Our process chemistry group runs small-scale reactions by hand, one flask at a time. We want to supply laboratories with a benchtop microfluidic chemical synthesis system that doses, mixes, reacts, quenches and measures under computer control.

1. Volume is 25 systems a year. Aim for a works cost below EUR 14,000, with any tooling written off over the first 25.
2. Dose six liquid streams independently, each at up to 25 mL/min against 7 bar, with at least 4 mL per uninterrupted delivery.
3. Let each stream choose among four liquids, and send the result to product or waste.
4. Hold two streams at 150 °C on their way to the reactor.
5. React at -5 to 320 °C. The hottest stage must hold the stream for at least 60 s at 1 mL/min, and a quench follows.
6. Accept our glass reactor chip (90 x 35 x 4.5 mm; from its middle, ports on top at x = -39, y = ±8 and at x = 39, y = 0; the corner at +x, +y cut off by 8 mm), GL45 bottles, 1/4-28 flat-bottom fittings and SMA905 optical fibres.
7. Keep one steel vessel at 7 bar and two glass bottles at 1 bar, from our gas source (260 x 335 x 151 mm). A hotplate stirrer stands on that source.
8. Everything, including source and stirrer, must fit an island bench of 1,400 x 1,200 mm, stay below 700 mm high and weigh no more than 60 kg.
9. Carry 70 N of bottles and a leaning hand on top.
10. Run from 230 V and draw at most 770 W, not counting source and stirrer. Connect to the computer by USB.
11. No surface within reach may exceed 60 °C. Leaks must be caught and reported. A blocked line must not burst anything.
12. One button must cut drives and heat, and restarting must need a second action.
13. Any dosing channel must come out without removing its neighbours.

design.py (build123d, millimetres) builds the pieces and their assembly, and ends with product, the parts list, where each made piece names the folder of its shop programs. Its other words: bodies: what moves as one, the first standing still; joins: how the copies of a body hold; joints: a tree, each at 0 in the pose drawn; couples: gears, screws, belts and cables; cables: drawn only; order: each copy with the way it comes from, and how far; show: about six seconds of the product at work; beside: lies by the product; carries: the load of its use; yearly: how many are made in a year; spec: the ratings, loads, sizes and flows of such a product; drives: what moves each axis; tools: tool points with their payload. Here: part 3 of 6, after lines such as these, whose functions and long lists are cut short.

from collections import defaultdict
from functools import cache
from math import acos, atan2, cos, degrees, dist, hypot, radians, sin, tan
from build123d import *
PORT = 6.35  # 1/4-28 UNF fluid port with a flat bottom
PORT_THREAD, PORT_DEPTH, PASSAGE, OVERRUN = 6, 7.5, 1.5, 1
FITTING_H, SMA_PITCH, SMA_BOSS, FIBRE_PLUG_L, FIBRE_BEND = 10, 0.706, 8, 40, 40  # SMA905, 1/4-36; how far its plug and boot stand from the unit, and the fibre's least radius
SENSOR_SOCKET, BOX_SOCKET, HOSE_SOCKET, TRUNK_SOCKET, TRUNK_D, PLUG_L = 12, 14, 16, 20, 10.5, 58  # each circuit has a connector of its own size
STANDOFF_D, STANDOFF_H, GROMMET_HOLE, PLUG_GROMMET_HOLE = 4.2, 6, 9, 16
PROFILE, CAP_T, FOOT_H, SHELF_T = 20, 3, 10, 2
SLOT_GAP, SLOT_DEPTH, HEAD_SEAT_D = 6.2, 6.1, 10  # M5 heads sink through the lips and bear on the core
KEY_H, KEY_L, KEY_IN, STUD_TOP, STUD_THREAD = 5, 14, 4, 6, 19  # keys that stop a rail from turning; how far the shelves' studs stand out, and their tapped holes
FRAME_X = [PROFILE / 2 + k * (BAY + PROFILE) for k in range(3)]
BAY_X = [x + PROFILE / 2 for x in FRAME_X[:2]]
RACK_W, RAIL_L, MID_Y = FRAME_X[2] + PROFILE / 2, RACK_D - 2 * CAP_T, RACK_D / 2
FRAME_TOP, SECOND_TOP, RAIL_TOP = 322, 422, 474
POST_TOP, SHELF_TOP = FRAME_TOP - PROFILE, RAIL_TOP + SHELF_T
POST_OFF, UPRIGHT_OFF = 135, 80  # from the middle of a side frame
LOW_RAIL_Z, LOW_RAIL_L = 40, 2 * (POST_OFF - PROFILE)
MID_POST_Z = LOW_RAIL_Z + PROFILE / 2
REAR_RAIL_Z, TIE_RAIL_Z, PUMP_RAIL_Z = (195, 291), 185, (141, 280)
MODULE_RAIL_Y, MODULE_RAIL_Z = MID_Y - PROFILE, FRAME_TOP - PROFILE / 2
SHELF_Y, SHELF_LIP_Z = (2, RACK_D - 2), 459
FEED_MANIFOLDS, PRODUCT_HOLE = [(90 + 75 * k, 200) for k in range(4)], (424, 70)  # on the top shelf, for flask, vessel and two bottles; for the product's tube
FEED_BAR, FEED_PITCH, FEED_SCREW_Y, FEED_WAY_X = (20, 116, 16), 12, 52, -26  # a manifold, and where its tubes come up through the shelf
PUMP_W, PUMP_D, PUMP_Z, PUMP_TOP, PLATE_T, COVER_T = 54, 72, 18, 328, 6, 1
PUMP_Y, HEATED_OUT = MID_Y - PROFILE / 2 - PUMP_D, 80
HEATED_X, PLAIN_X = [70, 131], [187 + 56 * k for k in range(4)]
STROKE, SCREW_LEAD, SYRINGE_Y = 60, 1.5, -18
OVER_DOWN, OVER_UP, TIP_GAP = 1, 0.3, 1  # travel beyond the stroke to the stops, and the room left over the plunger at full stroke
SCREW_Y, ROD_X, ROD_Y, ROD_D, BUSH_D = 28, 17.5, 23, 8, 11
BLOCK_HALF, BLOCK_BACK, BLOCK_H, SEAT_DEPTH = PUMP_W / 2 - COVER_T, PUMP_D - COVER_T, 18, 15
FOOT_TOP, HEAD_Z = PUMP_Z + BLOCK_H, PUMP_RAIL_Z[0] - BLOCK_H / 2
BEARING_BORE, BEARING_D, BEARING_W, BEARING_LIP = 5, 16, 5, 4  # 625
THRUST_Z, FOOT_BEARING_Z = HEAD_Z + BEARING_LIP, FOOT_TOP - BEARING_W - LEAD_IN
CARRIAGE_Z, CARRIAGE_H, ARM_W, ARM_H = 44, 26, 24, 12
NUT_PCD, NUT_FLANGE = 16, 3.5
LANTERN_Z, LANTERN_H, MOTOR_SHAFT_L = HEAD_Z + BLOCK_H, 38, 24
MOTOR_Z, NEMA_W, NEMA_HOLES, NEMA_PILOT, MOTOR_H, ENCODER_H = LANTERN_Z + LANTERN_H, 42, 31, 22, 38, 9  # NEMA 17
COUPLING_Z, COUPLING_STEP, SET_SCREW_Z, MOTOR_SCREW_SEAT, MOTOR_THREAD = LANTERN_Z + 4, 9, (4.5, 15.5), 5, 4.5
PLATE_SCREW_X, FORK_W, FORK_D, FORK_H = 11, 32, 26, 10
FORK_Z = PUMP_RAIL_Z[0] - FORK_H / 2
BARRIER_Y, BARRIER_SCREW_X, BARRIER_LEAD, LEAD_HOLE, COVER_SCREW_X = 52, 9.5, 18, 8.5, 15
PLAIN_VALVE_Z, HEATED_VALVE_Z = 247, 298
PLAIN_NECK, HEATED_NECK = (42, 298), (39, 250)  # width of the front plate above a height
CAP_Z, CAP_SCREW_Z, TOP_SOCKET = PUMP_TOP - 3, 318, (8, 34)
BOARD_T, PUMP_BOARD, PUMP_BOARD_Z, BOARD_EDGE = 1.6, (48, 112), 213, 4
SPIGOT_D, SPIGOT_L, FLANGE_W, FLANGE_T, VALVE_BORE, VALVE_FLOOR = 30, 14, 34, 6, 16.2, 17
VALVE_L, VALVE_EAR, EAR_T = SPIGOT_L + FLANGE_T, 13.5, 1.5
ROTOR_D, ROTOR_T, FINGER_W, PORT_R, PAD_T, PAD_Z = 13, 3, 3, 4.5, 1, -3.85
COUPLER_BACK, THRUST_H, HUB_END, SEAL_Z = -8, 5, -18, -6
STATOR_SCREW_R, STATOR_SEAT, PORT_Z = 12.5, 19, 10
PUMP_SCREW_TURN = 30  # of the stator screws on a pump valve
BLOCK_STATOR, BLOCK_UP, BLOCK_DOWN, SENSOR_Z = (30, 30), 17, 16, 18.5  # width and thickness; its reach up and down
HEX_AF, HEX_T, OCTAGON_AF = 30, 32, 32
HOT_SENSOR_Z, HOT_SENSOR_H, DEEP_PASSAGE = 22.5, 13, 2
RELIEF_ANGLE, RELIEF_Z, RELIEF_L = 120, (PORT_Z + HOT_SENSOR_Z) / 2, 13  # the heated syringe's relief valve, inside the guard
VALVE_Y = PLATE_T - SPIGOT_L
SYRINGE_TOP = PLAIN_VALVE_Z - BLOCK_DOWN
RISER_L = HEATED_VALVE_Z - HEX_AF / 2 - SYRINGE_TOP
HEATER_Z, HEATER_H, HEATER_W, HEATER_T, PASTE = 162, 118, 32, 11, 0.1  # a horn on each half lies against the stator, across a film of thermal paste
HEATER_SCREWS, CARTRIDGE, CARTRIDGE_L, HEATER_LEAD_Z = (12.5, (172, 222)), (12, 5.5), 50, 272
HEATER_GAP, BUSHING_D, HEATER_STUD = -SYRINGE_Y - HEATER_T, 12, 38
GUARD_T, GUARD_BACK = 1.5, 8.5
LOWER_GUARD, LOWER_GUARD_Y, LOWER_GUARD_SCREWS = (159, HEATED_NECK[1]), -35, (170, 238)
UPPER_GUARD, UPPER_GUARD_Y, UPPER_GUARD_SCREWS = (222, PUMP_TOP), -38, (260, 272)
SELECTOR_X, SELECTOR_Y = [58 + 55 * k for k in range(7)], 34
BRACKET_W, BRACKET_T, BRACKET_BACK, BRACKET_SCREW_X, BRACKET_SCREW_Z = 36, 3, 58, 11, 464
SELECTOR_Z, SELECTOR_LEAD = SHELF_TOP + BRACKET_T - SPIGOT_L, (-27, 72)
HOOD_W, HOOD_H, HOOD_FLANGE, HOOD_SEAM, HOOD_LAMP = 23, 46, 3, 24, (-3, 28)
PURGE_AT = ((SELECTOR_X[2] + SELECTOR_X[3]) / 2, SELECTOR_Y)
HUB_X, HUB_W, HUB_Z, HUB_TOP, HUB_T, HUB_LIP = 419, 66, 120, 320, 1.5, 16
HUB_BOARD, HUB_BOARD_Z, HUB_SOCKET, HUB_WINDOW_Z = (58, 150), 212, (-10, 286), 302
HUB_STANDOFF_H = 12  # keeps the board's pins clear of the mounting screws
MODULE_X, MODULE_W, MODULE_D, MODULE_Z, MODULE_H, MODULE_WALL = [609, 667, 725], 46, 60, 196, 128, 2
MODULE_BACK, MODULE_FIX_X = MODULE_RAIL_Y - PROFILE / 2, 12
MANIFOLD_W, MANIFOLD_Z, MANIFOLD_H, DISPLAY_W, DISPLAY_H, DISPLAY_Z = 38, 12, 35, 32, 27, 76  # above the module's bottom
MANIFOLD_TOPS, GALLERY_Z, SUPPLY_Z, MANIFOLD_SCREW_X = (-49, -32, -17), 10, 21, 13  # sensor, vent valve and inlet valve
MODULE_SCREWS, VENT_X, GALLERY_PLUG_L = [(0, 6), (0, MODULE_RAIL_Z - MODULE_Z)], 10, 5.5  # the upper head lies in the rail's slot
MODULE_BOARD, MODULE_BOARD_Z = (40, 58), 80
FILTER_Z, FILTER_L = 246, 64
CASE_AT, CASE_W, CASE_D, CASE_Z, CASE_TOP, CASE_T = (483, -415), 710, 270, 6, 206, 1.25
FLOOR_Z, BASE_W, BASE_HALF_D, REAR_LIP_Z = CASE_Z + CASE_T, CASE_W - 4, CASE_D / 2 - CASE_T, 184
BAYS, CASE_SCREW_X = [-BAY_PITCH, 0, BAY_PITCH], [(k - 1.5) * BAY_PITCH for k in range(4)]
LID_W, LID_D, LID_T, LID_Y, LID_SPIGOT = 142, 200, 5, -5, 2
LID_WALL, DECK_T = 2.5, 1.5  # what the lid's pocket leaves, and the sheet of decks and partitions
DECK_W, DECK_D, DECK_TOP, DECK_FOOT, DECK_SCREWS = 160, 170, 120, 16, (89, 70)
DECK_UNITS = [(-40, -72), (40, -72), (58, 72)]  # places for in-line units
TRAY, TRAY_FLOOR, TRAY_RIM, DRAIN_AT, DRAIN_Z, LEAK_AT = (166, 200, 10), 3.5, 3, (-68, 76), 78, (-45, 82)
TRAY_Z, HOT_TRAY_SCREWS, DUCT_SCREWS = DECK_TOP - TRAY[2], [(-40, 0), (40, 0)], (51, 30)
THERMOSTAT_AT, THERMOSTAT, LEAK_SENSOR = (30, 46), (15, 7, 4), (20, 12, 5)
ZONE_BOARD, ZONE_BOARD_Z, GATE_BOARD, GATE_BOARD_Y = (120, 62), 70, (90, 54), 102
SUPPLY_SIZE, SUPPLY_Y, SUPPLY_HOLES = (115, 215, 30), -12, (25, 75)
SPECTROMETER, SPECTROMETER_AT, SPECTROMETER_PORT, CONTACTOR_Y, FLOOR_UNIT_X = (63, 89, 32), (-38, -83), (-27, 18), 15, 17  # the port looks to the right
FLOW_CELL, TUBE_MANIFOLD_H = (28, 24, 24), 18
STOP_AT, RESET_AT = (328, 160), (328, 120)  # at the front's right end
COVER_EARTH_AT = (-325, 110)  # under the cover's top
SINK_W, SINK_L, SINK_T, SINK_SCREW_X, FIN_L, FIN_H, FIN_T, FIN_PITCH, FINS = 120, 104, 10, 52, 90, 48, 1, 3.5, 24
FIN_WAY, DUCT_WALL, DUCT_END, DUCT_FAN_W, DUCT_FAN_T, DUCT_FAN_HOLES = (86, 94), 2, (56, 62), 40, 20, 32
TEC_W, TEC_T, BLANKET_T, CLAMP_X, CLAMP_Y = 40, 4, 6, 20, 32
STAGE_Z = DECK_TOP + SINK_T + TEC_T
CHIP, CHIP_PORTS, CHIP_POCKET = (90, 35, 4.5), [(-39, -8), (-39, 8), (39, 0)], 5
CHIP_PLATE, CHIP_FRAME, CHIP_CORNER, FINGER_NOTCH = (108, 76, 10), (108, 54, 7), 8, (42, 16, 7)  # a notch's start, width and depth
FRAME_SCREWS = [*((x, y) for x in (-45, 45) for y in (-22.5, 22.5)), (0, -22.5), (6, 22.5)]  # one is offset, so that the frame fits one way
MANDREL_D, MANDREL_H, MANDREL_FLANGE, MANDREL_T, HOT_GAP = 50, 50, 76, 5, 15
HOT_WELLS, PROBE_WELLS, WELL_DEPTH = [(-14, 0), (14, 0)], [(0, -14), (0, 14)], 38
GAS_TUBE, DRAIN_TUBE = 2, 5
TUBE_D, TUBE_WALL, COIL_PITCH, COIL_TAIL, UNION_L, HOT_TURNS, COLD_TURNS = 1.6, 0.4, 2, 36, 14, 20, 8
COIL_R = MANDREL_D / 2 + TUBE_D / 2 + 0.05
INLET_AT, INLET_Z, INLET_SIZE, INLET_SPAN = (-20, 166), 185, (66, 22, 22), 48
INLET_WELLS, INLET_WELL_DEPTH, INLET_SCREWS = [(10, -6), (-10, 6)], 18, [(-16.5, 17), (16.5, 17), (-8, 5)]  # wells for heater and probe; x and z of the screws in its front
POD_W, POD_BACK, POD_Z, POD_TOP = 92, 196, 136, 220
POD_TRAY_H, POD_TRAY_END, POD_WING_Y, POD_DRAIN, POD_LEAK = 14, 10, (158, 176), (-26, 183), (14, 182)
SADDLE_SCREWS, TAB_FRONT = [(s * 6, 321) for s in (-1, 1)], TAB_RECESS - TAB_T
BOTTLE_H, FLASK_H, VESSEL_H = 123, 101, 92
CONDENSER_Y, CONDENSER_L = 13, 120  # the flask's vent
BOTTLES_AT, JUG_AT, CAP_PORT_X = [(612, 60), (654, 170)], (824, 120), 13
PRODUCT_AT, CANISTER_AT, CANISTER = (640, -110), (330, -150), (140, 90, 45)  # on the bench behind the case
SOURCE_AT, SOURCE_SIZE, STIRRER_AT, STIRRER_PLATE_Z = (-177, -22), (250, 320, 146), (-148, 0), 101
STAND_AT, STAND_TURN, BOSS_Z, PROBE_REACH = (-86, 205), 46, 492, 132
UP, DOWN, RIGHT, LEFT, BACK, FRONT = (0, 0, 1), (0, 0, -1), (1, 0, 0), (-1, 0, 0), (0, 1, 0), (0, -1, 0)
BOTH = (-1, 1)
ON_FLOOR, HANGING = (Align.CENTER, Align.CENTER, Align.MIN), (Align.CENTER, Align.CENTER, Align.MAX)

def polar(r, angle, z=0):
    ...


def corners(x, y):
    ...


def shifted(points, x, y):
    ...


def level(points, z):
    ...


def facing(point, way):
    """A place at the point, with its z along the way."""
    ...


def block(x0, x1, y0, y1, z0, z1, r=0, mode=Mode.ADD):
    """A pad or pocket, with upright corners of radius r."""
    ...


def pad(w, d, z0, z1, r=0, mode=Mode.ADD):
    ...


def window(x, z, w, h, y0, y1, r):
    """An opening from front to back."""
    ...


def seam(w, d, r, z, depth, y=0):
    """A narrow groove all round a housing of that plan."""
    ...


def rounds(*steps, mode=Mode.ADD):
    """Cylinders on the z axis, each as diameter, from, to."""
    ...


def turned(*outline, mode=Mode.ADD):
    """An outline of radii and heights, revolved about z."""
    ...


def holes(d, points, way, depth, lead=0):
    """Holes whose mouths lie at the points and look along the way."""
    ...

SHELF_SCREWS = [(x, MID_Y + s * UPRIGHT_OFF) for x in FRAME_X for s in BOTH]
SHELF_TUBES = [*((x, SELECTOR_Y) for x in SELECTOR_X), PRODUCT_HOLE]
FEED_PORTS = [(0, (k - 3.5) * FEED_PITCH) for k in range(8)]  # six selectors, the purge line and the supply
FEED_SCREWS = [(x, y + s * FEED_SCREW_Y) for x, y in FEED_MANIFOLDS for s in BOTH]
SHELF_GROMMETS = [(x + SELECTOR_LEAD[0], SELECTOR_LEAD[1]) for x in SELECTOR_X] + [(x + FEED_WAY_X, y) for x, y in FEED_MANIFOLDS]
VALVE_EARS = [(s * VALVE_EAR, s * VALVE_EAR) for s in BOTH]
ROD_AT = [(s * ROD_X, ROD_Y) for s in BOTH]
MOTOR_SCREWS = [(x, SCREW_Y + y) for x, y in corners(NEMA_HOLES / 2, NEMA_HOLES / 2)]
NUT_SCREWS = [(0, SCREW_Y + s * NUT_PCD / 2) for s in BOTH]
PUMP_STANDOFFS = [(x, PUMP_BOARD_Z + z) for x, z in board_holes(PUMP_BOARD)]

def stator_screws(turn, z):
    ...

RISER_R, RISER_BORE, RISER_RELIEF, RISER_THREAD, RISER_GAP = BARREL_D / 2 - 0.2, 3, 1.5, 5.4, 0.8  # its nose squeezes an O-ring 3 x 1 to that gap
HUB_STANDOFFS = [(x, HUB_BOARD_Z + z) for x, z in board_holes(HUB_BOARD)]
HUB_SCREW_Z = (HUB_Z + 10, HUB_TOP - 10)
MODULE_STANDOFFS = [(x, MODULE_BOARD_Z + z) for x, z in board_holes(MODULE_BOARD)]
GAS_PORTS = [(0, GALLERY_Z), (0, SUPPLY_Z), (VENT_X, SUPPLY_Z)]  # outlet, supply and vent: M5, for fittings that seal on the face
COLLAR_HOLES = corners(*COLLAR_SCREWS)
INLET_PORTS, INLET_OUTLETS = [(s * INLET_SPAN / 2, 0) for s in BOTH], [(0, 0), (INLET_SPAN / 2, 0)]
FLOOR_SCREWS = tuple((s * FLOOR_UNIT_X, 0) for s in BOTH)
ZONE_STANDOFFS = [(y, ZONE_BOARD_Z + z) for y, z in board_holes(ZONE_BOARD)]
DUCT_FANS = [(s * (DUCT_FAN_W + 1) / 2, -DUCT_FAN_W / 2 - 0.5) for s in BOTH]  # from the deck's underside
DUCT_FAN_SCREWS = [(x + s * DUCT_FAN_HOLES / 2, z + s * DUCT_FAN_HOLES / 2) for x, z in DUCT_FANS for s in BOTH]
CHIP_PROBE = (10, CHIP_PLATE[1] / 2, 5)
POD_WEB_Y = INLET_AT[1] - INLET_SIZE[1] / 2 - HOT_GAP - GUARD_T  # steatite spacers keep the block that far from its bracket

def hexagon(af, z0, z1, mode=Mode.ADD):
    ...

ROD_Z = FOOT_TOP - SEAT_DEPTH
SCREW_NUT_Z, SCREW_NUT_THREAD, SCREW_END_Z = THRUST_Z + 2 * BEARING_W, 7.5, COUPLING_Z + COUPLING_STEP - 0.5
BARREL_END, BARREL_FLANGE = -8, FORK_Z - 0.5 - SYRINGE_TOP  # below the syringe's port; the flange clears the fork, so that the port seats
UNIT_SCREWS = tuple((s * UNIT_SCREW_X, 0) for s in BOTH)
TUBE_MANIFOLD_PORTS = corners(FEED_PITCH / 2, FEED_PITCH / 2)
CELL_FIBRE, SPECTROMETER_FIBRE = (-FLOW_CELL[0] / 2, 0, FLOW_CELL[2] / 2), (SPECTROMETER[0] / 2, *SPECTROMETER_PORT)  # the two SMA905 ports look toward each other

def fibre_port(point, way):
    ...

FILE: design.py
@cache
def make_spectrometer():
    w, d, h = SPECTROMETER
    with BuildPart() as unit:
        pad(w, d, 0, h, 4)
        fibre_port(SPECTROMETER_FIBRE, RIGHT)
        holes(3, level(FLOOR_SCREWS, 0), DOWN, 6.5)
    return unit.part


@cache
def make_fibre_plug():  # SMA905 with its boot; z = 0 is the unit's face
    with BuildPart() as plug:
        turned((0, SMA_BOSS), (3, SMA_BOSS), (3, 24), (2, FIBRE_PLUG_L), (0, FIBRE_PLUG_L))
        hexagon(8, 2, 12)
        rounds((PORT, 0, SMA_BOSS), mode=Mode.SUBTRACT)
    return plug.part


@cache
def make_gas_filter():
    with BuildPart() as body:
        rounds((18, -FILTER_L / 2, FILTER_L / 2), (21, -FILTER_L / 2, 9 - FILTER_L / 2), (21, FILTER_L / 2 - 9, FILTER_L / 2))
        block(0, 12, -7, 7, -8, 8)
        holes(5, [(12, 0, 0)], RIGHT, 12)
    return body.part


@cache
def make_insulation_cup():
    with BuildPart() as cup:
        rounds((110, 0, MANDREL_H + 14))
        rounds((MANDREL_FLANGE + 6, 0, MANDREL_H + 1), (40, 0, MANDREL_H + 9.5), mode=Mode.SUBTRACT)
        block(COIL_R - 4, COIL_R + 4, -60, 60, 0, MANDREL_H + 1, mode=Mode.SUBTRACT)  # for the coil's tails
        block(-20, 20, 0, 60, MANDREL_H - 2, MANDREL_H + 9.5, mode=Mode.SUBTRACT)  # for the leads
    return cup.part


@cache
def make_insulation_base():
    with BuildPart() as base:
        rounds((110, 0, HOT_GAP - 0.5))
        holes(8.2, [(0, s * CLAMP_Y, 0) for s in BOTH], DOWN, HOT_GAP)
    return base.part


# ---------------------------------------------------------------- bought electrical parts

@cache
def fan(w, t, spacing, hole):
    with BuildPart() as unit:
        pad(w, w, 0, t, w / 20)
        rounds((0.95 * w, 0, t), mode=Mode.SUBTRACT)
        rounds((0.4 * w, 0, t - 1))
        pad(w - 1, 3, 0, 2)
        pad(3, w - 1, 0, 2)
        with PolarLocations(0.31 * w, 7), Locations(Pos(0, 0, t / 2) * Rot(40, 0, 0)):
            Box(0.275 * w, w / 4, 1.2)
        holes(hole, level(corners(spacing / 2, spacing / 2), 0), DOWN, t)
    return unit.part


@cache
def make_power_supply():
    w, d, h = SUPPLY_SIZE
    with BuildPart() as supply:
        pad(w, d, 0, h, 1)
        block(-45, 45, d / 2 - 14, d / 2, 16, h, mode=Mode.SUBTRACT)  # terminal strip
        holes(4, level(corners(*SUPPLY_HOLES), 0), DOWN, 6.5)
    return supply.part


@cache
def make_mains_inlet():
    with BuildPart() as inlet:
        pad(31, 51, 0, 2.5, 2)
        pad(27.2, 47.2, -24, 0, 1)
        block(-12, 12, -21, -4, -14, 2.5, 2, Mode.SUBTRACT)
        block(-7, 7, 9, 20, 2.5, 5, 1)
    return inlet.part


@cache
def make_mains_plug():  # CEE 7/7
    with BuildPart() as plug:
        turned((0, 0), (18, 0), (18, 18), (12, 42), (5, 55), (0, 55))
        with Locations((-9.5, 0, 0), (9.5, 0, 0)):
            Cylinder(2.4, 19, align=HANGING)
    return plug.part


@cache
def make_socket_box():  # two sockets, behind a contactor
    w, d, h = SOCKET_BOX
    half = (CORD_X[1] - CORD_X[0]) / 2
    with BuildPart() as box:
        pad(w, d, 0, h, 4)
        holes(36.4, [(s * half, -d / 2, CORD_Z) for s in BOTH], FRONT, SOCKET_RECESS)
        holes(4.8, [(s * half + pin, -d / 2, CORD_Z) for s in BOTH for pin in (-9.5, 9.5)], FRONT, SOCKET_RECESS + 20)
    return box.part


def socket_depth(d):
    return d / 2 + 6


@cache
def round_socket(d):
    with BuildPart() as socket:
        rounds((d, -socket_depth(d), 0), (d + 4, 0, 7))
        rounds((d - 2, 0.5, 7), mode=Mode.SUBTRACT)
    return socket.part


@cache
def round_plug(d, cable=0):
    """With a cable's diameter, it has a gland for that cable."""
    with BuildPart() as plug:
        rounds((d - 2, 1.5, 7), (d + 2, 7, 16), (d - 1, 16, 25))
        if cable:
            turned((0, 25), (d / 2 - 0.5, 25), (d / 2 - 0.5, 46), (cable / 2 + 1.5, PLUG_L), (0, PLUG_L))
    return plug.part


@cache
def make_plug_boot():
    with BuildPart() as boot:
        turned((0, 25), (5.5, 25), (5.5, 34), (3, PLUG_L), (0, PLUG_L))
    return boot.part


# ---------------------------------------------------------------- bottles and bench equipment

@cache
def bottle(d, height):
    """A laboratory bottle with a GL45 neck."""
    r, shoulder = d / 2, height - 30 - (d - 42)
    with BuildPart() as glass:
        turned((0, 0), (r - 4, 0), (r, 4), (r, shoulder), (r - 3, shoulder + 10), (21, height - 28), (21, height - 22), (22.5, height - 20), (22.5, height),
               (17, height), (17, height - 29), (r - 5.5, shoulder + 9), (r - 2.5, shoulder), (r - 2.5, 5), (r - 5, 3), (0, 3))
    return glass.part


@cache
def bottle_cap(vented=False):  # GL45
    with BuildPart() as cap:
        rounds((54, -21, 4))
        fillet(cap.edges().group_by(Axis.Z)[-1], 3)
        rounds((45, -21, 0), mode=Mode.SUBTRACT)
        holes(4, [(s * CAP_PORT_X, 0, 4) for s in BOTH], UP, 4)
        if vented:
            holes(10, [(0, CONDENSER_Y, 4)], UP, 4)
    return cap.part


@cache
def make_pressure_vessel():  # drawn steel, with an M45 neck
    with BuildPart() as vessel:
        turned((0, 0), (34, 0), (38, 4), (38, VESSEL_H - 28), (32, VESSEL_H - 22), (22.5, VESSEL_H - 20), (22.5, VESSEL_H), (19, VESSEL_H), (19, VESSEL_H - 22), (31, VESSEL_H - 24),
               (36, VESSEL_H - 29), (36, 6), (33, 3), (0, 3))
    return vessel.part


@cache
def make_vessel_lid():
    with BuildPart() as lid:
        turned((22.5, -11), (25, -11), (25, 3), (21, 7), (5, 10), (2, 13), (2, 22), (0.9, 22), (0.9, 0), (22.5, 0))
        with Locations((-CAP_PORT_X, 0, 4), (0, CAP_PORT_X, 4)):
            Cylinder(4, 8, align=ON_FLOOR)  # the gas line's fitting, and the relief valve
        holes(GAS_TUBE + 0.2, [(-CAP_PORT_X, 0, 12)], UP, 12)
    return lid.part


CANISTER_PORTS = [(12 * (k - 2.5), 0) for k in range(6)] + [(12 * (k - 2.5), 22) for k in range(2, 6)]  # the heated syringes' relief lines, the drains of the hot, chip, inlet and cold trays, and the plain syringes' relief lines


@cache
def make_spill_canister():
    w, d, h = CANISTER
    with BuildPart() as canister:
        pad(w, d, 0, h, 12)
        pad(w - 3, d - 3, 1.5, h - 1.5, 10.5, Mode.SUBTRACT)
        holes(6, level(CANISTER_PORTS, h), UP, 1.5)
    return canister.part


JUG_H, JUG_NECK_X, JUG_PORTS = 100, -10, [polar(11, a)[:2] for a in range(0, 360, 60)]  # three drains and three vent lines


@cache
def make_jug():
    with BuildPart() as jug:
        for z, x, w, d, r in ((0, 0, 80, 64, 12), (56, 0, 80, 64, 14), (76, -1, 72, 58, 20), (JUG_H - 12, -4, 58, 48, 22)):
            with BuildSketch(Plane.XY.offset(z)), Locations((x, 0)):
                RectangleRounded(w, d, r)
        loft(ruled=True)
        with Locations((JUG_NECK_X, 0, JUG_H)):
            Cylinder(19, 12, align=HANGING)
        holes(32, [(JUG_NECK_X, 0, JUG_H)], UP, JUG_H - 3)
        with BuildSketch(Plane.XZ.offset(24)), Locations((-2, 52)):
            SlotOverall(52, 26, 98)  # grip
        extrude(amount=12, mode=Mode.SUBTRACT)
    return jug.part


@cache
def make_jug_cap():
    with BuildPart() as cap:
        rounds((44, -11, 3))
        fillet(cap.edges().group_by(Axis.Z)[-1], 2.5)
        rounds((38, -11, 0), mode=Mode.SUBTRACT)
        holes(4, level([*JUG_PORTS, (0, 0)], 3), UP, 3)  # the middle one breathes through a carbon filter
    return cap.part


def source_section(y0, y1, more=0, mode=Mode.ADD):
    w, _, h = SOURCE_SIZE
    with BuildSketch(Plane.XZ.offset(-y1)) as outline, Locations((0, h / 2 + 3)):
        RectangleRounded(w + 2 * more, h - 6 + 2 * more, 14)
    extrude(outline.sketch, y1 - y0, mode=mode)


def source_rim(y, s, mode=Mode.ADD):
    """The barbed rim by which an end panel sits in the case."""
    source_section(*sorted((y, y + 4 * s)), -3, mode)
    source_section(*sorted((y + 4 * s, y + 6 * s)), -2.2, mode)


@cache
def make_source_case():
    with BuildPart() as case:
        source_section(0, SOURCE_SIZE[1])
        source_rim(0, 1, Mode.SUBTRACT)
        source_rim(SOURCE_SIZE[1], -1, Mode.SUBTRACT)
        with Locations(*shifted(corners(SOURCE_SIZE[0] / 2 - 30, SOURCE_SIZE[1] / 2 - 30), 0, SOURCE_SIZE[1] / 2)):
            Cylinder(12, 7, align=ON_FLOOR)
    return case.part


@cache
def make_source_front():
    with BuildPart() as front:
        source_section(-5, 0)
        source_rim(0, 1)
        window(0, 91, 166, 7, -5, -3, 2)  # light strip
    return front.part


@cache
def make_source_bezel():
    with BuildPart() as bezel:
        source_section(SOURCE_SIZE[1], SOURCE_SIZE[1] + 10, 5)
        source_rim(SOURCE_SIZE[1], -1)
    return bezel.part


KNOB_TILT, KNOBS = 50, [(-32, 12.5, 63), (15, 12.5, 63)]


@cache
def make_stirrer():
    with BuildPart() as stirrer:
        with BuildSketch(Plane.YZ):
            Polygon((14, 4), (231, 4), (240, 40), (236, 78), (30 / tan(radians(KNOB_TILT)), 78), (0, 48), (4, 24), align=None)
        extrude(amount=80, both=True)
        fillet(stirrer.edges().filter_by(Axis.X, reverse=True), 7)
        seam(160, 232, 7, 24, 0.8, 120)
        with Locations(*shifted(corners(62, 90), 0, 122)):
            Cylinder(10, 4, align=ON_FLOOR)  # feet
        with Locations(Pos(KNOBS[0]) * Rot(KNOB_TILT, 0, 0) * Pos(22, 0, 0)):
            Box(104, 35, 1.6, mode=Mode.SUBTRACT)  # the knobs' panel
        block(-60, 60, 55, 175, 78, 86, 10)
        block(-80, 80, 36, 190, 86, STIRRER_PLATE_Z, 10)
        window(15, 93, 26, 11, 36, 38, 1.5)  # dark window in the plate's front edge
        with Locations(*[Pos(p) * Rot(KNOB_TILT, 0, 0) for p in KNOBS]):
            Cone(16, 14, 16)
        holes(6, [(STAND_AT[0] - STIRRER_AT[0], STAND_AT[1] - STIRRER_AT[1], 78)], UP, 14)
    return stirrer.part


@cache
def make_boss_head():
    with BuildPart() as boss:
        block(-16, 16, -15, 7, -8, 8, 3)
        rounds((6, -8, 8), mode=Mode.SUBTRACT)
        holes(5, [(16, -9, 0)], RIGHT, 32)
    return boss.part


@cache
def make_probe_holder():
    with BuildPart() as holder:
        block(-7, 36, -7, 7, -9, 11, 3)
        rounds((3, -9, 11), mode=Mode.SUBTRACT)
        holes(5, [(36, 0, 0)], RIGHT, 20)
    return holder.part


# ---------------------------------------------------------------- where everything goes, in the order of assembly

PLACES, BODIES, GROUPS = defaultdict(list), defaultdict(list, frame=[]), []
JOINS, JOINTS, COUPLES, DRIVES, TOOLS, BESIDE = [], [], [], [], [], []
ALONG_X, ALONG_Y, FACE_FRONT = Rot(0, 90, 0), Rot(-90, 0, 0), Rot(90, 0, 0)


class Bench:
    """An assembly that is built up step by step; places and ways are given in its own frame."""

    def __init__(self, at=Pos()):
        self.at, self.steps = at, []

    def point(self, p):
        return tuple(round(v, 3) for v in (self.at * Pos(p)).position)

    def way(self, way):
        return tuple(round(v, 6) for v in (self.at * Pos(way)).position - self.at.position)

    def copy(self, piece, place, body="frame"):
        PLACES[piece].append(self.at * place)
        BODIES[body].append(name := f"{piece}-{len(PLACES[piece])}")
        return name

    def step(self, names, way=None, travel=0):
        self.steps.append({"put": names, **({"from": self.way(way), "travel": travel} if way else {})})
        return names

    def put(self, piece, place=Pos(), way=None, travel=0, body="frame", join=None):
        return self.several(piece, [place], way, travel, body, join)[0]

    def several(self, piece, places, way=None, travel=0, body="frame", join=None):
        names = self.step([self.copy(piece, place, body) for place in places], way, travel)
        JOINS.extend([name, *join] for name in names if join)
        return names

    def screws(self, piece, points, way, travel=40, body="frame", join=None):
        """Parts whose z points along the way that they come from."""
        return self.several(piece, [facing(p, way) for p in points], way, travel, body, join)

    def unit(self, fixed, moving, way, travel, body):
        """The fixed and the moving part of a bought unit, each as piece and place."""
        return self.step([self.copy(*fixed), self.copy(*moving, body)], way, travel)

    def fit(self, name, group, way=None, travel=0):
        GROUPS.append({"group": name, "steps": group.steps})
        self.step(["@" + name], way, travel)


def fit_keys(b, host, way, *ends):
    """Keys in the host's slot; each holds and clocks the profile whose end will stand at that point, by its slot on that side."""
    b.several("Slot key", [Plane(point, x_dir=side, z_dir=way).location for point, side in ends], way, 20, join=(host, "snap"))


def rack_screws(b, points, way, travel=40, piece="Button M5x25"):
    """Screws whose heads sink below the face of a profile."""
    b.screws(piece, [tuple(Vector(p) - Vector(way) * SLOT_DEPTH) for p in points], way, travel)


def side_frame(x, turn=0):
    b = Bench(Pos(x, MID_Y, 0))
    rail = b.put("Frame rail", Pos(0, -RAIL_L / 2, FRAME_TOP - PROFILE / 2) * ALONG_Y)
    fit_keys(b, rail, UP, *[((0, s * UPRIGHT_OFF, FRAME_TOP), BACK) for s in BOTH])
    b.several("Upright", [Pos(0, s * UPRIGHT_OFF, FRAME_TOP) for s in BOTH], UP, 20)
    rack_screws(b, [(0, s * UPRIGHT_OFF, POST_TOP) for s in BOTH], DOWN)
    fit_keys(b, rail, DOWN, ((0, 0, POST_TOP), BACK), *[((0, s * (POST_OFF - PROFILE / 2), POST_TOP), (0, -s, 0)) for s in BOTH])
    b.several("Post", [Pos(0, s * POST_OFF, FOOT_H) * Rot(0, 0, 90 + 90 * s) for s in BOTH], DOWN, 20)
    b.put("Middle post", Pos(0, 0, MID_POST_Z) * Rot(0, 0, turn), DOWN, 300)
    rack_screws(b, [(0, s * (POST_OFF + PROFILE / 2), FRAME_TOP) for s in (-1, 0, 1)], UP)
    b.put("Low rail", Pos(0, -LOW_RAIL_L / 2, LOW_RAIL_Z) * ALONG_Y, DOWN, 50)
    rack_screws(b, [(0, 0, LOW_RAIL_Z - PROFILE / 2)], DOWN)
    for s in BOTH:
        rack_screws(b, [(0, s * (POST_OFF + PROFILE), LOW_RAIL_Z)], (0, s, 0), 60, "Button M5x45")
        b.screws("End cap", [(0, s * RAIL_L / 2, FRAME_TOP - PROFILE / 2)], (0, s, 0), 15, join=(rail, "press"))
    b.screws("Rack foot", [(0, s * (POST_OFF + PROFILE / 2), FOOT_H) for s in BOTH], DOWN, 20)
    return b


def shelf_rail(x, top):
    b = Bench(Pos(x, MID_Y, top - PROFILE / 2))
    rail = b.put("Shelf rail", Pos(0, -RAIL_L / 2, 0) * ALONG_Y)
    for s in BOTH:
        b.screws("End cap", [(0, s * RAIL_L / 2, 0)], (0, s, 0), 15, join=(rail, "press"))
    return b


def fit_valve(bench, at, name, turn, housing="Valve body", hood=False):
    """The valve cartridge and its motor, screwed to the plate or bracket from the motor's side."""
    v, spin = Bench(bench.at * at), Rot(0, 0, turn)
    v.put(housing)
    v.put("Valve spring", Pos(0, 0, -VALVE_FLOOR), UP, 25)
    race = Pos(0, 0, COUPLER_BACK - THRUST_H)
    v.unit(("Thrust housing washer", race), ("Thrust shaft washer", race), UP, 20, name)
    core = Bench(v.at * spin)
    core.put("Valve coupler", body=name)
    core.put("Coupler seal", Pos(0, 0, SEAL_Z), UP, 10, name)
    core.put("Rotor pad", Pos(0, 0, PAD_Z), UP, 10, name)
    core.put("Valve rotor", Pos(), UP, 10, name)
    v.fit(name + " rotor", core, UP, 25)
    v.put("Body seal", Pos(0, 0, -0.4), UP, 10)
    motor = v.unit(("Valve motor", Pos(0, 0, -VALVE_L)), ("Valve motor shaft", Pos(0, 0, -VALVE_L) * spin), DOWN, 15, name)
    if hood:
        v.put("Selector hood", Pos(0, 0, -VALVE_L), DOWN, 50)
    on = Bench(v.at)
    on.fit(name + " cartridge", v, DOWN, 80)
    on.screws("Screw M3x12", level(VALVE_EARS, -VALVE_L - (HOOD_FLANGE if hood else EAR_T)), DOWN, 70)
    bench.steps += on.steps
    JOINTS.append({"name": name, "type": "hinge", "on": "frame", "moves": name, "at": v.point((0, 0, COUPLER_BACK)), "axis": v.way(UP)})
    DRIVES.append({"joint": name, "by": motor, "rated": 0.45, "peak": 0.7, "speed": 360})


def fit_board(b, piece, sheet, places, centre, path=None, standoff="Standoff", high=STANDOFF_H):
    """Standoffs pressed into the sheet at the places, and the board on them."""
    way = tuple((centre * Pos(UP)).position - centre.position)
    b.several(standoff, [facing(p, way) for p in places], tuple(-Vector(way)), high + 4, join=(sheet, "press"))
    b.put(piece, centre * Pos(0, 0, high), None if path else way, 90)
    b.steps[-1] |= {"path": path} if path else {}
    b.screws("Button M3x6", [tuple(Vector(p) + Vector(way) * (high + BOARD_T)) for p in places], way, 90)


def fit_socket(b, point, way, wall, piece="Socket", nut="Socket nut", travel=20):
    b.screws(piece, [point], way, travel + 5)
    b.screws(nut, [tuple(Vector(point) - Vector(way) * wall)], tuple(-Vector(way)), travel)


def fit_earth(b, sheet, point, way):
    """A stud pressed in from the outer face, with a toothed washer on bare metal."""
    b.several("Earth stud", [facing(point, way)], tuple(-Vector(way)), 20, join=(sheet, "press"))
    for piece, inward in (("Earth washer", CASE_T), ("Earth nut", CASE_T + 1)):
        b.screws(piece, [tuple(Vector(point) + Vector(way) * inward)], way, 20)


def pump_drive(at, n):
    b, lift, turn = Bench(at), f"plunger {n}", f"screw {n}"

    def bearing(z, way):
        return b.unit(("Bearing outer ring", Pos(0, SCREW_Y, z)), ("Bearing inner ring", Pos(0, SCREW_Y, z)), way, 20, turn)[1]

    b.put("Bearing block", Pos(0, 0, HEAD_Z))
    for k in range(2):
        bearing(THRUST_Z + k * BEARING_W, UP)
    screw = b.put("Lead screw", Pos(0, SCREW_Y, FOOT_BEARING_Z), DOWN, 40, turn)
    b.put("Bearing nut", Pos(0, SCREW_Y, SCREW_NUT_Z), UP, 25, turn)
    b.put("Lantern", Pos(0, SCREW_Y, LANTERN_Z), UP, 25)
    b.put("Coupling", Pos(0, SCREW_Y, COUPLING_Z), UP, 35, turn)
    motor = b.unit(("Pump motor", Pos(0, SCREW_Y, MOTOR_Z)), ("Pump motor shaft", Pos(0, SCREW_Y, MOTOR_Z)), UP, 25, turn)
    b.screws("Set screw", [(0, SCREW_Y + 6 + flat, COUPLING_Z + z) for flat, z in zip((1.5, 2), SET_SCREW_Z)], BACK, 50, turn)  # on the flats; their threadlocker is left out
    b.screws("Screw M3x55", level(MOTOR_SCREWS, HEAD_Z + MOTOR_SCREW_SEAT), DOWN, 160)
    b.put("Home switch", Pos(0, BARRIER_Y, HEAD_Z), DOWN, 110)
    b.screws("Button M3x6", [(s * BARRIER_SCREW_X, BARRIER_Y, HEAD_Z - 2) for s in BOTH], DOWN, 110)
    b.several("Guide rod", [Pos(*p, ROD_Z) for p in ROD_AT], DOWN, 130)
    slide = Bench(at * Pos(0, 0, CARRIAGE_Z))
    carriage = slide.put("Carriage", body=lift)
    for z, way in ((0, DOWN), (CARRIAGE_H, UP)):
        slide.screws("Guide bush", level(ROD_AT, z), way, 20, lift, (carriage, "press"))
    b.fit(f"carriage {n}", slide, DOWN, 65)
    nut = b.put("Lead nut", Pos(0, SCREW_Y, CARRIAGE_Z), DOWN, 40, lift)
    b.screws("Screw M3x12", level(NUT_SCREWS, CARRIAGE_Z - NUT_FLANGE), DOWN, 30, lift)
    JOINS.append([bearing(FOOT_BEARING_Z, DOWN), screw, "press"])
    b.put("Foot block", Pos(0, 0, PUMP_Z), DOWN, 20)
    JOINTS.append({"name": lift, "type": "slide", "on": "frame", "moves": lift, "at": b.point((0, ROD_Y, CARRIAGE_Z + CARRIAGE_H / 2)), "axis": UP, "range": [0, STROKE]})
    JOINTS.append({"name": turn, "type": "hinge", "on": "frame", "moves": turn, "at": b.point((0, SCREW_Y, THRUST_Z)), "axis": UP})
    COUPLES.append({"follows": turn, "drive": lift, "ratio": -360 / SCREW_LEAD, "between": [screw, nut], "unit": True})
    DRIVES.append({"joint": lift, "by": motor, "rated": 250, "peak": 400, "speed": 6})
    return b


def heater_half(at, turn, insert):
    b = Bench(at * Pos(0, SYRINGE_Y, HEATER_Z) * Rot(0, 0, turn))
    half = b.put("Heater half")
    b.put(insert, Pos(*CARTRIDGE, HEATER_H), UP, 55, join=(half, "glue"))  # high-temperature cement
    return b


GUARDS = [("Lower guard", LOWER_GUARD[0], PUMP_W / 2, LOWER_GUARD_SCREWS), ("Upper guard", UPPER_GUARD[0], HEATED_NECK[0] / 2, UPPER_GUARD_SCREWS)]


def fit_guards(b, x, outer):
    """They go on last, when hose and inlet nuts are tight, and come off with the pump on the rack."""
    y = PUMP_Y - HEATED_OUT
    for piece, z0, half, screws in GUARDS:
        b.put(piece, Pos(x, y, z0), FRONT, 55)
        b.screws("Button M3x6", [(x + outer * (half + GUARD_T), y + PLATE_T / 2, z) for z in screws], (outer, 0, 0), 15)


RELIEF_WAY = (cos(radians(RELIEF_ANGLE)), 0, sin(radians(RELIEF_ANGLE)))


def relief_point(r):
    """On the axis of a heated pump's relief valve."""
    return (r * RELIEF_WAY[0], VALVE_Y - RELIEF_Z, HEATED_VALVE_Z + r * RELIEF_WAY[2])

def pump(n, x, heated):
    b = Bench(Pos(x, PUMP_Y - HEATED_OUT * heated, 0))
    valve = Pos(0, VALVE_Y, HEATED_VALVE_Z if heated else PLAIN_VALVE_Z) * FACE_FRONT
    b.fit(f"drive {n}", pump_drive(b.at, n))
    face = Bench(b.at)
    plate = face.put("Heated plate" if heated else "Plain plate", Pos(0, 0, PUMP_Z))
    fit_valve(face, valve, f"valve {n}", *((90, "Hot valve body") if heated else (0,)))
    if heated:
        face.put("Hose saddle", Pos(0, 0, PUMP_TOP), UP, 20)
        face.screws("Button M3x8", [(u, TAB_FRONT, z) for u, z in SADDLE_SCREWS], FRONT, 15)
    b.fit(f"front plate {n}", face, FRONT, 65)
    b.screws("Screw M3x12", [(s * PLATE_SCREW_X, 0, PUMP_Z + BLOCK_H / 2) for s in BOTH], FRONT, 45)
    b.put("Syringe fork", Pos(0, 0, FORK_Z), FRONT, 30)
    b.screws("Screw M3x40", [(s * PLATE_SCREW_X, -FORK_D, FORK_Z + FORK_H / 2) for s in BOTH], FRONT, 45)
    heater_screws = [(s * HEATER_SCREWS[0], z) for s in BOTH for z in HEATER_SCREWS[1]]
    if heated:
        b.screws("Lead bushing", [(0, 0, HEATER_LEAD_Z)], FRONT, 15, join=(plate, "snap"))
        b.screws("Heater stud", [(u, PLATE_T - 0.5 - HEATER_STUD, z) for u, z in heater_screws], FRONT, 30)  # its threadlocker is left out
        b.screws("Heater standoff", [(u, 0, z) for u, z in heater_screws], FRONT, 40)
        b.fit(f"rear heater {n}", heater_half(b.at, 0, "Syringe heater"), FRONT, 40)
    wet = Bench(b.at)
    wet.put("Hex stator" if heated else "Block stator", valve)
    if heated:
        wet.put("Syringe relief", facing(relief_point(HEX_AF / 2), RELIEF_WAY), RELIEF_WAY, 15)
        wet.put("Riser seal", Pos(0, SYRINGE_Y, SYRINGE_TOP + RISER_L + PORT_DEPTH + RISER_GAP / 2), DOWN, 15)
        wet.screws("Riser", [(0, SYRINGE_Y, SYRINGE_TOP + RISER_L)], DOWN, 15)
    else:
        wet.screws("Syringe relief", [(0, VALVE_Y - BLOCK_STATOR[1], PLAIN_VALVE_Z)], FRONT, 15)
    plunger = wet.unit(("Syringe barrel", Pos(0, SYRINGE_Y, SYRINGE_TOP)), ("Plunger", Pos(0, SYRINGE_Y, CARRIAGE_Z + ARM_H)), DOWN, 15, f"plunger {n}")[1]
    TOOLS.append({"on": plunger, "at": b.point((0, SYRINGE_Y, SYRINGE_TOP + BARREL_END - STROKE - TIP_GAP)), "payload_kg": 6})  # 7 bar on the bore
    b.fit(f"syringe {n}", wet, FRONT, 35)
    b.screws("Screw M2.5x25", [tuple((valve * Pos(p)).position) for p in stator_screws(PUMP_SCREW_TURN, STATOR_SEAT)], FRONT, 45)
    b.screws("Thumb screw", [(0, SYRINGE_Y, CARRIAGE_Z)], DOWN, 30, f"plunger {n}")
    cover = Bench(b.at)
    sheet = cover.put("Pump cover", Pos(0, 0, PUMP_Z))
    cover.screws("Clinch nut M5", [(0, BLOCK_BACK, PUMP_RAIL_Z[1])], FRONT, 75, join=(sheet, "press"))
    fit_board(cover, "Pump board", sheet, [(u, PUMP_D, z) for u, z in PUMP_STANDOFFS], Pos(0, PUMP_D, PUMP_BOARD_Z) * FACE_FRONT)
    b.fit(f"cover {n}", cover, BACK, 80)
    b.screws("Button M3x6", [(s * COVER_SCREW_X, PUMP_D, PUMP_Z + BLOCK_H / 2) for s in BOTH], BACK, 15)
    cap = Bench(b.at)
    cap.put("Head cap", Pos(0, 0, CAP_Z))
    fit_socket(cap, (*TOP_SOCKET, PUMP_TOP), UP, PUMP_TOP - CAP_Z)
    b.fit(f"cap {n}", cap, UP, 90)
    b.screws("Tapping screw", [(s * COVER_SCREW_X, PUMP_D, CAP_SCREW_Z) for s in BOTH], BACK, 15)
    if heated:
        b.fit(f"front heater {n}", heater_half(b.at, 180, "Syringe probe"), FRONT, 30)
        b.screws("Nut M3", [(u, SYRINGE_Y - HEATER_T, z) for u, z in heater_screws], FRONT, 20)
        inner = 1 if x == HEATED_X[0] else -1
        b.screws("Set screw", [(inner * (half + GUARD_T), PLATE_T / 2, z) for _, _, half, screws in GUARDS for z in screws], (inner, 0, 0), 20)  # the guards' pins
        b.screws("Hot sensor", [(0, VALVE_Y - HOT_SENSOR_Z, HEATED_VALVE_Z + HEX_AF / 2)], UP, 30)
        b.screws("Hot fitting", [(HEX_AF / 2, SYRINGE_Y, HEATED_VALVE_Z)], RIGHT, 25)
        b.screws("Hose fitting", [(0, SYRINGE_Y, HEATED_VALVE_Z + HEX_AF / 2)], UP, 30)
    else:
        b.screws("Long fitting", [(s * PORT_R, SYRINGE_Y, PLAIN_VALVE_Z + BLOCK_UP) for s in BOTH], UP, 85)
        b.screws("Pressure sensor", [(0, VALVE_Y - SENSOR_Z, PLAIN_VALVE_Z + BLOCK_UP)], UP, 85)
        b.step([b.copy(piece, Pos(*TOP_SOCKET, PUMP_TOP)) for piece in ("Plug", "Plug boot")], UP, 20)
    return b


def hub():
    b = Bench(Pos(HUB_X, PUMP_Y, 0))
    sheet = b.put("Hub chassis", Pos(0, 0, HUB_Z))
    b.screws("Clinch nut M5", [(0, PUMP_D - HUB_T, z) for z in PUMP_RAIL_Z], FRONT, 80, join=(sheet, "press"))
    b.screws("Clinch nut M3", [(0, 2 * HUB_T, z) for z in HUB_SCREW_Z], BACK, 10, join=(sheet, "press"))
    fit_board(b, "Valve board", sheet, [(x, PUMP_D, z) for x, z in HUB_STANDOFFS], Pos(0, PUMP_D, HUB_BOARD_Z) * FACE_FRONT, None, "Long standoff", HUB_STANDOFF_H)
    cover = Bench(b.at)
    cover.put("Hub cover", Pos(0, 0, HUB_Z))
    fit_socket(cover, (HUB_SOCKET[0], 0, HUB_SOCKET[1]), FRONT, HUB_T, "Trunk socket", "Trunk socket nut")
    b.fit("hub cover", cover, FRONT, 80)
    b.screws("Button M3x6", [(0, 0, z) for z in HUB_SCREW_Z], FRONT, 15)
    b.screws("Trunk plug", [(HUB_SOCKET[0], 0, HUB_SOCKET[1])], FRONT, 20)
    return b


def gas_module(n, x):
    b, display = Bench(Pos(x, MODULE_BACK, MODULE_Z)), n > 1
    back = b.put("Module back")
    b.screws("Clinch nut M5", [(s * MODULE_FIX_X, -SHELF_T, MODULE_RAIL_Z - MODULE_Z) for s in BOTH], FRONT, 10, join=(back, "press"))
    fit_board(b, "Module board", back, [(u, 0, z) for u, z in MODULE_STANDOFFS], Pos(0, 0, MODULE_BOARD_Z) * FACE_FRONT)
    gas = Bench(b.at * Pos(0, 0, MANIFOLD_Z))
    manifold = gas.put("Gas manifold")
    gas.screws("Gallery plug", [(MANIFOLD_W / 2, MANIFOLD_TOPS[1], SUPPLY_Z)], RIGHT, 10, join=(manifold, "crimp"))
    for piece, y in zip(("Pressure sensor", "Vent valve", "Proportional valve"), MANIFOLD_TOPS):
        gas.screws(piece, [(0, y, MANIFOLD_H)], UP, 55)
    gas.screws("Gas fitting", [(u, -SHELF_T, z) for u, z in GAS_PORTS], BACK, 15)
    b.fit(f"gas manifold {n}", gas, FRONT, 25)
    b.screws("Button M3x8", [(s * MANIFOLD_SCREW_X, 0, MANIFOLD_Z + GALLERY_Z) for s in BOTH], BACK, 15)
    housing = b.put("Display housing" if display else "Plain housing", Pos(), FRONT, 65)
    b.screws("Tapping screw", [(u, 0, z) for u, z in MODULE_SCREWS], BACK, 15)
    if display:
        b.put("Display", Pos(0, 4 - MODULE_D, DISPLAY_Z) * FACE_FRONT, FRONT, 10, join=(housing, "glue"))
    return b


def selector(n, x):
    """Complete with its nuts, which are tightened in the hand; it then drops through the shelf, and two screws in front hold it."""
    b = Bench(Pos(x, 0, SHELF_TOP))
    b.put("Selector bracket")
    valve = Pos(0, SELECTOR_Y, SELECTOR_Z - SHELF_TOP) * Rot(180, 0, 0)
    fit_valve(b, valve, f"selector {n}", -45, hood=True)
    wet, spare = Bench(b.at * valve * Rot(0, 0, -45)), "Fitting" if n < len(SELECTOR_X) else "Port plug"
    wet.put("Selector stator", Pos(), UP, 30)
    wet.screws("Screw M2.5x25", stator_screws(45, STATOR_SEAT), UP, 40)
    wet.screws("Fitting", [(0, 0, STATOR_SEAT)], UP, 15)
    for piece, way in (("Fitting", RIGHT), (spare, BACK), (spare, LEFT), ("Fitting", FRONT)):
        wet.screws(piece, [(way[0] * OCTAGON_AF / 2, way[1] * OCTAGON_AF / 2, PORT_Z)], way, 15)
    b.steps += wet.steps
    return b


def top_shelf():
    b = Bench()
    sheet = b.put("Top shelf", Pos(0, 0, RAIL_TOP))
    b.screws("Lead grommet", level(SHELF_GROMMETS, SHELF_TOP), UP, 10, join=(sheet, "snap"))
    b.screws("Clinch nut M3", level(FEED_SCREWS, RAIL_TOP), DOWN, 10, join=(sheet, "press"))
    b.screws("Clinch nut M3", [(x + s * BRACKET_SCREW_X, SHELF_Y[0] + SHELF_T, BRACKET_SCREW_Z) for x in SELECTOR_X for s in BOTH], BACK, 10, join=(sheet, "press"))
    fit_socket(b, (*PURGE_AT, SHELF_TOP), UP, SHELF_T, "Purge valve")
    return b


def rack():
    b = Bench()
    left, right = [(MID_Y, z) for z in PUMP_RAIL_Z], [(MID_Y, TIE_RAIL_Z), *[(MID_Y + POST_OFF - PROFILE / 2, z) for z in REAR_RAIL_Z], (MODULE_RAIL_Y, MODULE_RAIL_Z)]
    b.fit("middle frame", side_frame(FRAME_X[1]))
    fit_keys(b, "Middle post-1", LEFT, *[((BAY_X[1] - PROFILE, *p), DOWN) for p in left])
    rails = b.several("Pump rail", [Pos(BAY_X[0], *p) * ALONG_X for p in left], LEFT, 20)
    rack_screws(b, [(BAY_X[1], *p) for p in left], RIGHT)
    for host, p, side in zip(("Middle post-1", "Post-2", "Post-2", "Frame rail-1"), right, (DOWN, DOWN, DOWN, BACK)):
        fit_keys(b, host, RIGHT, ((BAY_X[1], *p), side))
    b.several("Cross rail", [Pos(BAY_X[1], *p) * ALONG_X for p in right[:3]], RIGHT, 20)
    b.put("Module rail", Pos(BAY_X[1], *right[3]) * ALONG_X, RIGHT, 20)
    rack_screws(b, [(BAY_X[1] - PROFILE, *p) for p in right], LEFT)
    b.fit("left frame", side_frame(FRAME_X[0], 180), LEFT, 30)
    rack_screws(b, [(0, *p) for p in left], LEFT)
    b.fit("right frame", side_frame(FRAME_X[2], 180), RIGHT, 30)
    b.put("Gas filter", Pos(RACK_W - PROFILE - 12, MID_Y, FILTER_Z), FRONT, 200)
    rack_screws(b, [(RACK_W, *p) for p in [*right, (MID_Y, FILTER_Z)]], RIGHT)
    for n, x in sorted(enumerate(HEATED_X + PLAIN_X, 1), key=lambda pump: pump[1] in HEATED_X):
        heated = x in HEATED_X
        if heated:
            for rail, z in zip(rails, PUMP_RAIL_Z):
                fit_keys(b, rail, FRONT, *[((x, MID_Y - PROFILE / 2, z), side) for side in (LEFT, RIGHT)])
            b.several("Pump spacer", [Pos(x, MID_Y - PROFILE / 2 - HEATED_OUT, z) * ALONG_Y for z in PUMP_RAIL_Z], FRONT, 160)
        b.fit(f"pump {n}", pump(n, x, heated), FRONT, 200)
        rack_screws(b, [(x, MID_Y + PROFILE / 2, z) for z in PUMP_RAIL_Z], BACK, 275, "Screw M5x110" if heated else "Button M5x25")
    b.fit("hub", hub(), FRONT, 200)
    rack_screws(b, [(HUB_X, MID_Y + PROFILE / 2, z) for z in PUMP_RAIL_Z], BACK, 190, "Button M5x20")
    for n, x in enumerate(MODULE_X, 1):
        b.fit(f"gas module {n}", gas_module(n, x), FRONT, 200)
    rack_screws(b, [(x + s * MODULE_FIX_X, MODULE_BACK + PROFILE, MODULE_RAIL_Z) for x in MODULE_X for s in BOTH], BACK, 210, "Button M5x20")
    b.screws("Shelf stud", level(SHELF_SCREWS, SHELF_TOP + STUD_TOP), UP, 30)  # rails, shelves and spacers are stacked on these
    for n, x in enumerate(FRAME_X, 1):
        b.fit(f"second rail {n}", shelf_rail(x, SECOND_TOP), UP, 90)
    shelf = Bench()
    sheet = shelf.put("Second shelf", Pos(0, 0, SECOND_TOP))
    shelf.screws("Grommet", level(SHELF_TUBES, SECOND_TOP + SHELF_T), UP, 10, join=(sheet, "snap"))
    b.fit("second shelf", shelf, UP, 70)
    b.several("Shelf spacer", [Pos(*p, SECOND_TOP + SHELF_T) for p in SHELF_SCREWS], UP, 65)
    for n, x in enumerate(FRAME_X, 1):
        b.fit(f"top rail {n}", shelf_rail(x, RAIL_TOP), UP, 35)
    b.fit("top shelf", top_shelf(), UP, 30)
    b.screws("Nut M5", level(SHELF_SCREWS, SHELF_TOP), UP, 30)
    for n, x in enumerate(SELECTOR_X, 1):
        b.fit(f"selector {n}", selector(n, x), UP, 100)
        b.screws("Button M3x8", [(x + s * BRACKET_SCREW_X, SHELF_Y[0] - BRACKET_T, BRACKET_SCREW_Z) for s in BOTH], FRONT, 15)
    top = SHELF_TOP + FEED_BAR[2]
    b.several("Feed manifold", [Pos(*p, SHELF_TOP) for p in FEED_MANIFOLDS], UP, 20)
    b.screws("Screw M3x20", level(FEED_SCREWS, top), UP, 25)
    for k, at in enumerate(FEED_MANIFOLDS):
        *feeds, purge, supply = level(shifted(FEED_PORTS, *at), top)
        b.screws("Fitting", [*feeds, supply], UP, 15)
        b.screws("Fitting" if k == 1 else "Port plug", [purge], UP, 15)  # only the vessel's has a purge line
    return b


def fit_inline(b, piece, at):
    name = b.put(piece, Pos(*at, DECK_TOP), UP, 80)
    b.screws("Button M3x16", level(shifted(UNIT_SCREWS, *at), TRAY_Z - DECK_T), DOWN, 125)
    return name


def fit_coil(b, core, piece, turns, z, screw, washer, inserts=()):
    """A mandrel with its coil, screwed down at height z; one wide washer keeps heaters and probes in their wells."""
    mandrel = b.put(core, Pos(0, 0, z), UP, 30)
    clamps, first, top = [(0, s * CLAMP_Y) for s in BOTH], z + MANDREL_T + TUBE_D, z + MANDREL_H
    b.screws(washer, level(clamps, z + MANDREL_T), UP, 55)
    b.screws(screw, level(clamps, z + MANDREL_T + 0.5), UP, 80)
    winding = b.put(piece, Pos(0, 0, first), UP, 55, join=(mandrel, "glue"))  # bedded in alumina cement, good to 1000 C
    for s, height in ((-1, first), (1, first + turns * COIL_PITCH)):
        b.screws("Union", [(COIL_R, s * (COIL_TAIL - 5), height)], (0, s, 0), 10, join=(winding, "crimp"))  # a nut swages the ferrule
    for insert, at in (("Thermocouple", PROBE_WELLS[0]), *inserts):
        b.put(insert, Pos(*at, top), UP, 45)
    b.put("Well washer", Pos(0, 0, top), UP, 10)
    b.screws("Button M4x8", [(0, 0, top + 1.5)], UP, 15)


def bay(x, kind):
    b, under = Bench(Pos(*CASE_AT) * Pos(x, 0, 0)), TRAY_Z - DECK_T
    sheet = b.put("Hot deck" if kind == "hot" else "Cooled deck", Pos(0, 0, FLOOR_Z))
    fit_board(b, "Zone board", sheet, [(DECK_T - DECK_W / 2, y, z) for y, z in ZONE_STANDOFFS], Plane((DECK_T - DECK_W / 2, 0, ZONE_BOARD_Z), x_dir=FRONT, z_dir=LEFT).location)
    pan = b.put("Hot tray" if kind == "hot" else "Cooled tray", Pos(0, 0, TRAY_Z), UP, 20)
    b.screws("Drain fitting", [(*DRAIN_AT, TRAY_Z)], DOWN, 110)
    b.put("Leak sensor", Pos(*LEAK_AT, TRAY_Z + TRAY_FLOOR), UP, 20, join=(pan, "glue"))
    if kind == "hot":
        z = DECK_TOP + HOT_GAP
        b.screws("Button M3x8", level(HOT_TRAY_SCREWS, under), DOWN, 125)
        base = b.put("Insulation base", Pos(0, 0, DECK_TOP), UP, 20)
        b.screws("Ceramic spacer", [(0, s * CLAMP_Y, DECK_TOP) for s in BOTH], UP, 20)
        fit_coil(b, "Hot mandrel", "Hot coil", HOT_TURNS, z, "Screw M3x30", "Hot disc spring", [("Thermal cutout", PROBE_WELLS[1]), *[("Coil heater", at) for at in HOT_WELLS]])
        b.put("Insulation cup", Pos(0, 0, z - 0.5), UP, 70, join=(base, "rests"))
        return b
    air = Bench(b.at * Pos(0, 0, under))
    air.put("Sink duct")
    air.screws("Sink fan", [(u, DUCT_END[1], z) for u, z in DUCT_FANS], BACK, 10)
    air.screws("Sink fan screw", [(u, DUCT_END[1] + DUCT_FAN_T, z) for u, z in DUCT_FAN_SCREWS], BACK, 35)
    b.fit(kind + " duct", air, DOWN, 110)
    b.screws("Button M3x10", level(corners(*DUCT_SCREWS), under - DUCT_WALL), DOWN, 125)
    sink = b.put("Heat sink", Pos(0, 0, DECK_TOP), UP, 60)
    b.screws("Screw M3x16", [(s * SINK_SCREW_X, 0, DECK_TOP + SINK_T) for s in BOTH], UP, 25)
    b.put("Sink thermostat", Pos(*THERMOSTAT_AT, DECK_TOP + SINK_T), UP, 15, join=(sink, "glue"))
    for u in (-TEC_W / 2, TEC_W / 2) if kind == "chip" else (0,):
        b.put("Peltier module", Pos(u, 0, STAGE_Z - TEC_T), UP, 15)
    b.put("Chip blanket" if kind == "chip" else "Cooler blanket", Pos(0, 0, STAGE_Z - TEC_T), UP, 15, join=(sink, "glue"))
    if kind == "cold":
        fit_coil(b, "Mandrel", "Cooling coil", COLD_TURNS, STAGE_Z, "Screw M3x14", "Wave washer")
        fit_inline(b, "Flow cell", DECK_UNITS[0])
        b.screws("Excitation lamp", [(*DECK_UNITS[0], DECK_TOP + FLOW_CELL[2])], UP, 45)
        fit_inline(b, "Back pressure valve", DECK_UNITS[1])
        b.screws("Button M3x16", level(shifted(UNIT_SCREWS, *DECK_UNITS[2]), under), DOWN, 125)  # shut the holes of the spare place
        b.screws("Nut M3", level(shifted(UNIT_SCREWS, *DECK_UNITS[2]), DECK_TOP), UP, 15)
        return b
    top = STAGE_Z + CHIP_PLATE[2]
    plate = b.put("Chip plate", Pos(0, 0, STAGE_Z), UP, 15)
    b.screws("Wave washer", level(corners(CLAMP_X, CLAMP_Y), top), UP, 10)
    b.screws("Screw M3x20", level(corners(CLAMP_X, CLAMP_Y), top + 0.5), UP, 25)
    b.screws("Chip probe", [(*CHIP_PROBE[:2], STAGE_Z + CHIP_PROBE[2])], BACK, 65, join=(plate, "glue"))
    b.put("Chip", Pos(0, 0, top - CHIP_POCKET), UP, 15)
    b.put("Chip frame", Pos(0, 0, top), UP, 15)
    b.screws("Screw M3x12", level(FRAME_SCREWS, top + CHIP_FRAME[2]), UP, 20)
    b.screws("Hot fitting", level(CHIP_PORTS, top + CHIP_FRAME[2]), UP, 20)
    for piece, at in zip(("Tube manifold", "Relief valve", "Tube manifold"), DECK_UNITS):
        fit_inline(b, piece, at)
    b.screws("Hot fitting", level([p for at in DECK_UNITS[::2] for p in shifted(TUBE_MANIFOLD_PORTS, *at)], DECK_TOP + TUBE_MANIFOLD_H), UP, 20)
    return b


def case_cover():
    b = Bench(Pos(*CASE_AT))
    cover = b.put("Case cover", Pos(0, 0, CASE_Z))
    for s in BOTH:
        b.put("Case end", Pos(s * (CASE_W - CASE_T) / 2, 0, CASE_Z), (s, 0, 0), 10, join=(cover, "weld"))  # TIG, ground flush
    fit_earth(b, cover, (*COVER_EARTH_AT, CASE_TOP), DOWN)
    for n, x in enumerate(BAYS, 1):
        ring = Bench(b.at * Pos(x, LID_Y, CASE_TOP))
        collar = ring.put("Bay collar")
        ring.screws("Insert", level(COLLAR_HOLES, 0), DOWN, 10, join=(collar, "press"))  # knurled, and melted in
        b.fit(f"collar {n}", ring, UP, 10)
    b.screws("Button M3x6", level([p for x in BAYS for p in shifted(COLLAR_HOLES, x, LID_Y)], CASE_TOP - CASE_T), DOWN, 210)
    fit_socket(b, (STOP_AT[0], -CASE_D / 2, STOP_AT[1]), FRONT, CASE_T, "Stop button", "Button ring", 45)
    fit_socket(b, (RESET_AT[0], -CASE_D / 2, RESET_AT[1]), FRONT, CASE_T, "Reset button", travel=25)
    return b


def inlet_pod():
    """The inlet block on its bracket, over its own tray; nothing of it touches the case's cover."""
    b, (w, d, h) = Bench(Pos(*CASE_AT) * Pos(INLET_AT[0], 0, 0)), INLET_SIZE
    inlet = Bench(b.at * Pos(0, INLET_AT[1], INLET_Z))
    body = inlet.put("Inlet block")
    inlet.screws("Line sensor", [(0, 0, h)], UP, 25)
    inlet.screws("Hose fitting", level(INLET_PORTS, h), UP, 15)
    inlet.screws("Gallery plug", [(-w / 2, 0, h / 2)], LEFT, 10, join=(body, "crimp"))  # its ball spreads the serrated sleeve into the bore
    for piece, well in zip(("Inlet heater", "Inlet probe"), INLET_WELLS):
        inlet.screws(piece, [(*well, 0)], DOWN, 25, join=(body, "glue"))  # high-temperature cement
    inlet.screws("Hot fitting", level(INLET_OUTLETS, 0), DOWN, 15)
    inlet.screws("Ceramic spacer", [(x, -d / 2, z) for x, z in INLET_SCREWS], FRONT, 10)
    b.steps += inlet.steps
    b.put("Inlet bracket", Pos(0, 0, POD_Z), FRONT, 60)
    b.screws("Hot disc spring", [(x, POD_WEB_Y, INLET_Z + z) for x, z in INLET_SCREWS], FRONT, 10)
    b.screws("Button M3x25", [(x, POD_WEB_Y - 0.5, INLET_Z + z) for x, z in INLET_SCREWS], FRONT, 30)
    catch = Bench(b.at * Pos(0, 0, POD_Z))
    pan = catch.put("Inlet tray")
    catch.screws("Drain fitting", [(*POD_DRAIN, 0)], DOWN, 15)
    catch.put("Leak sensor", Pos(*POD_LEAK, TRAY_FLOOR), UP, 20, join=(pan, "glue"))
    b.fit("inlet tray", catch, DOWN, 20)
    for s in BOTH:
        b.screws("Button M3x6", [(s * (POD_W / 2 + GUARD_T), y, POD_Z + POD_TRAY_H / 2) for y in POD_WING_Y], (s, 0, 0), 15)
    return b
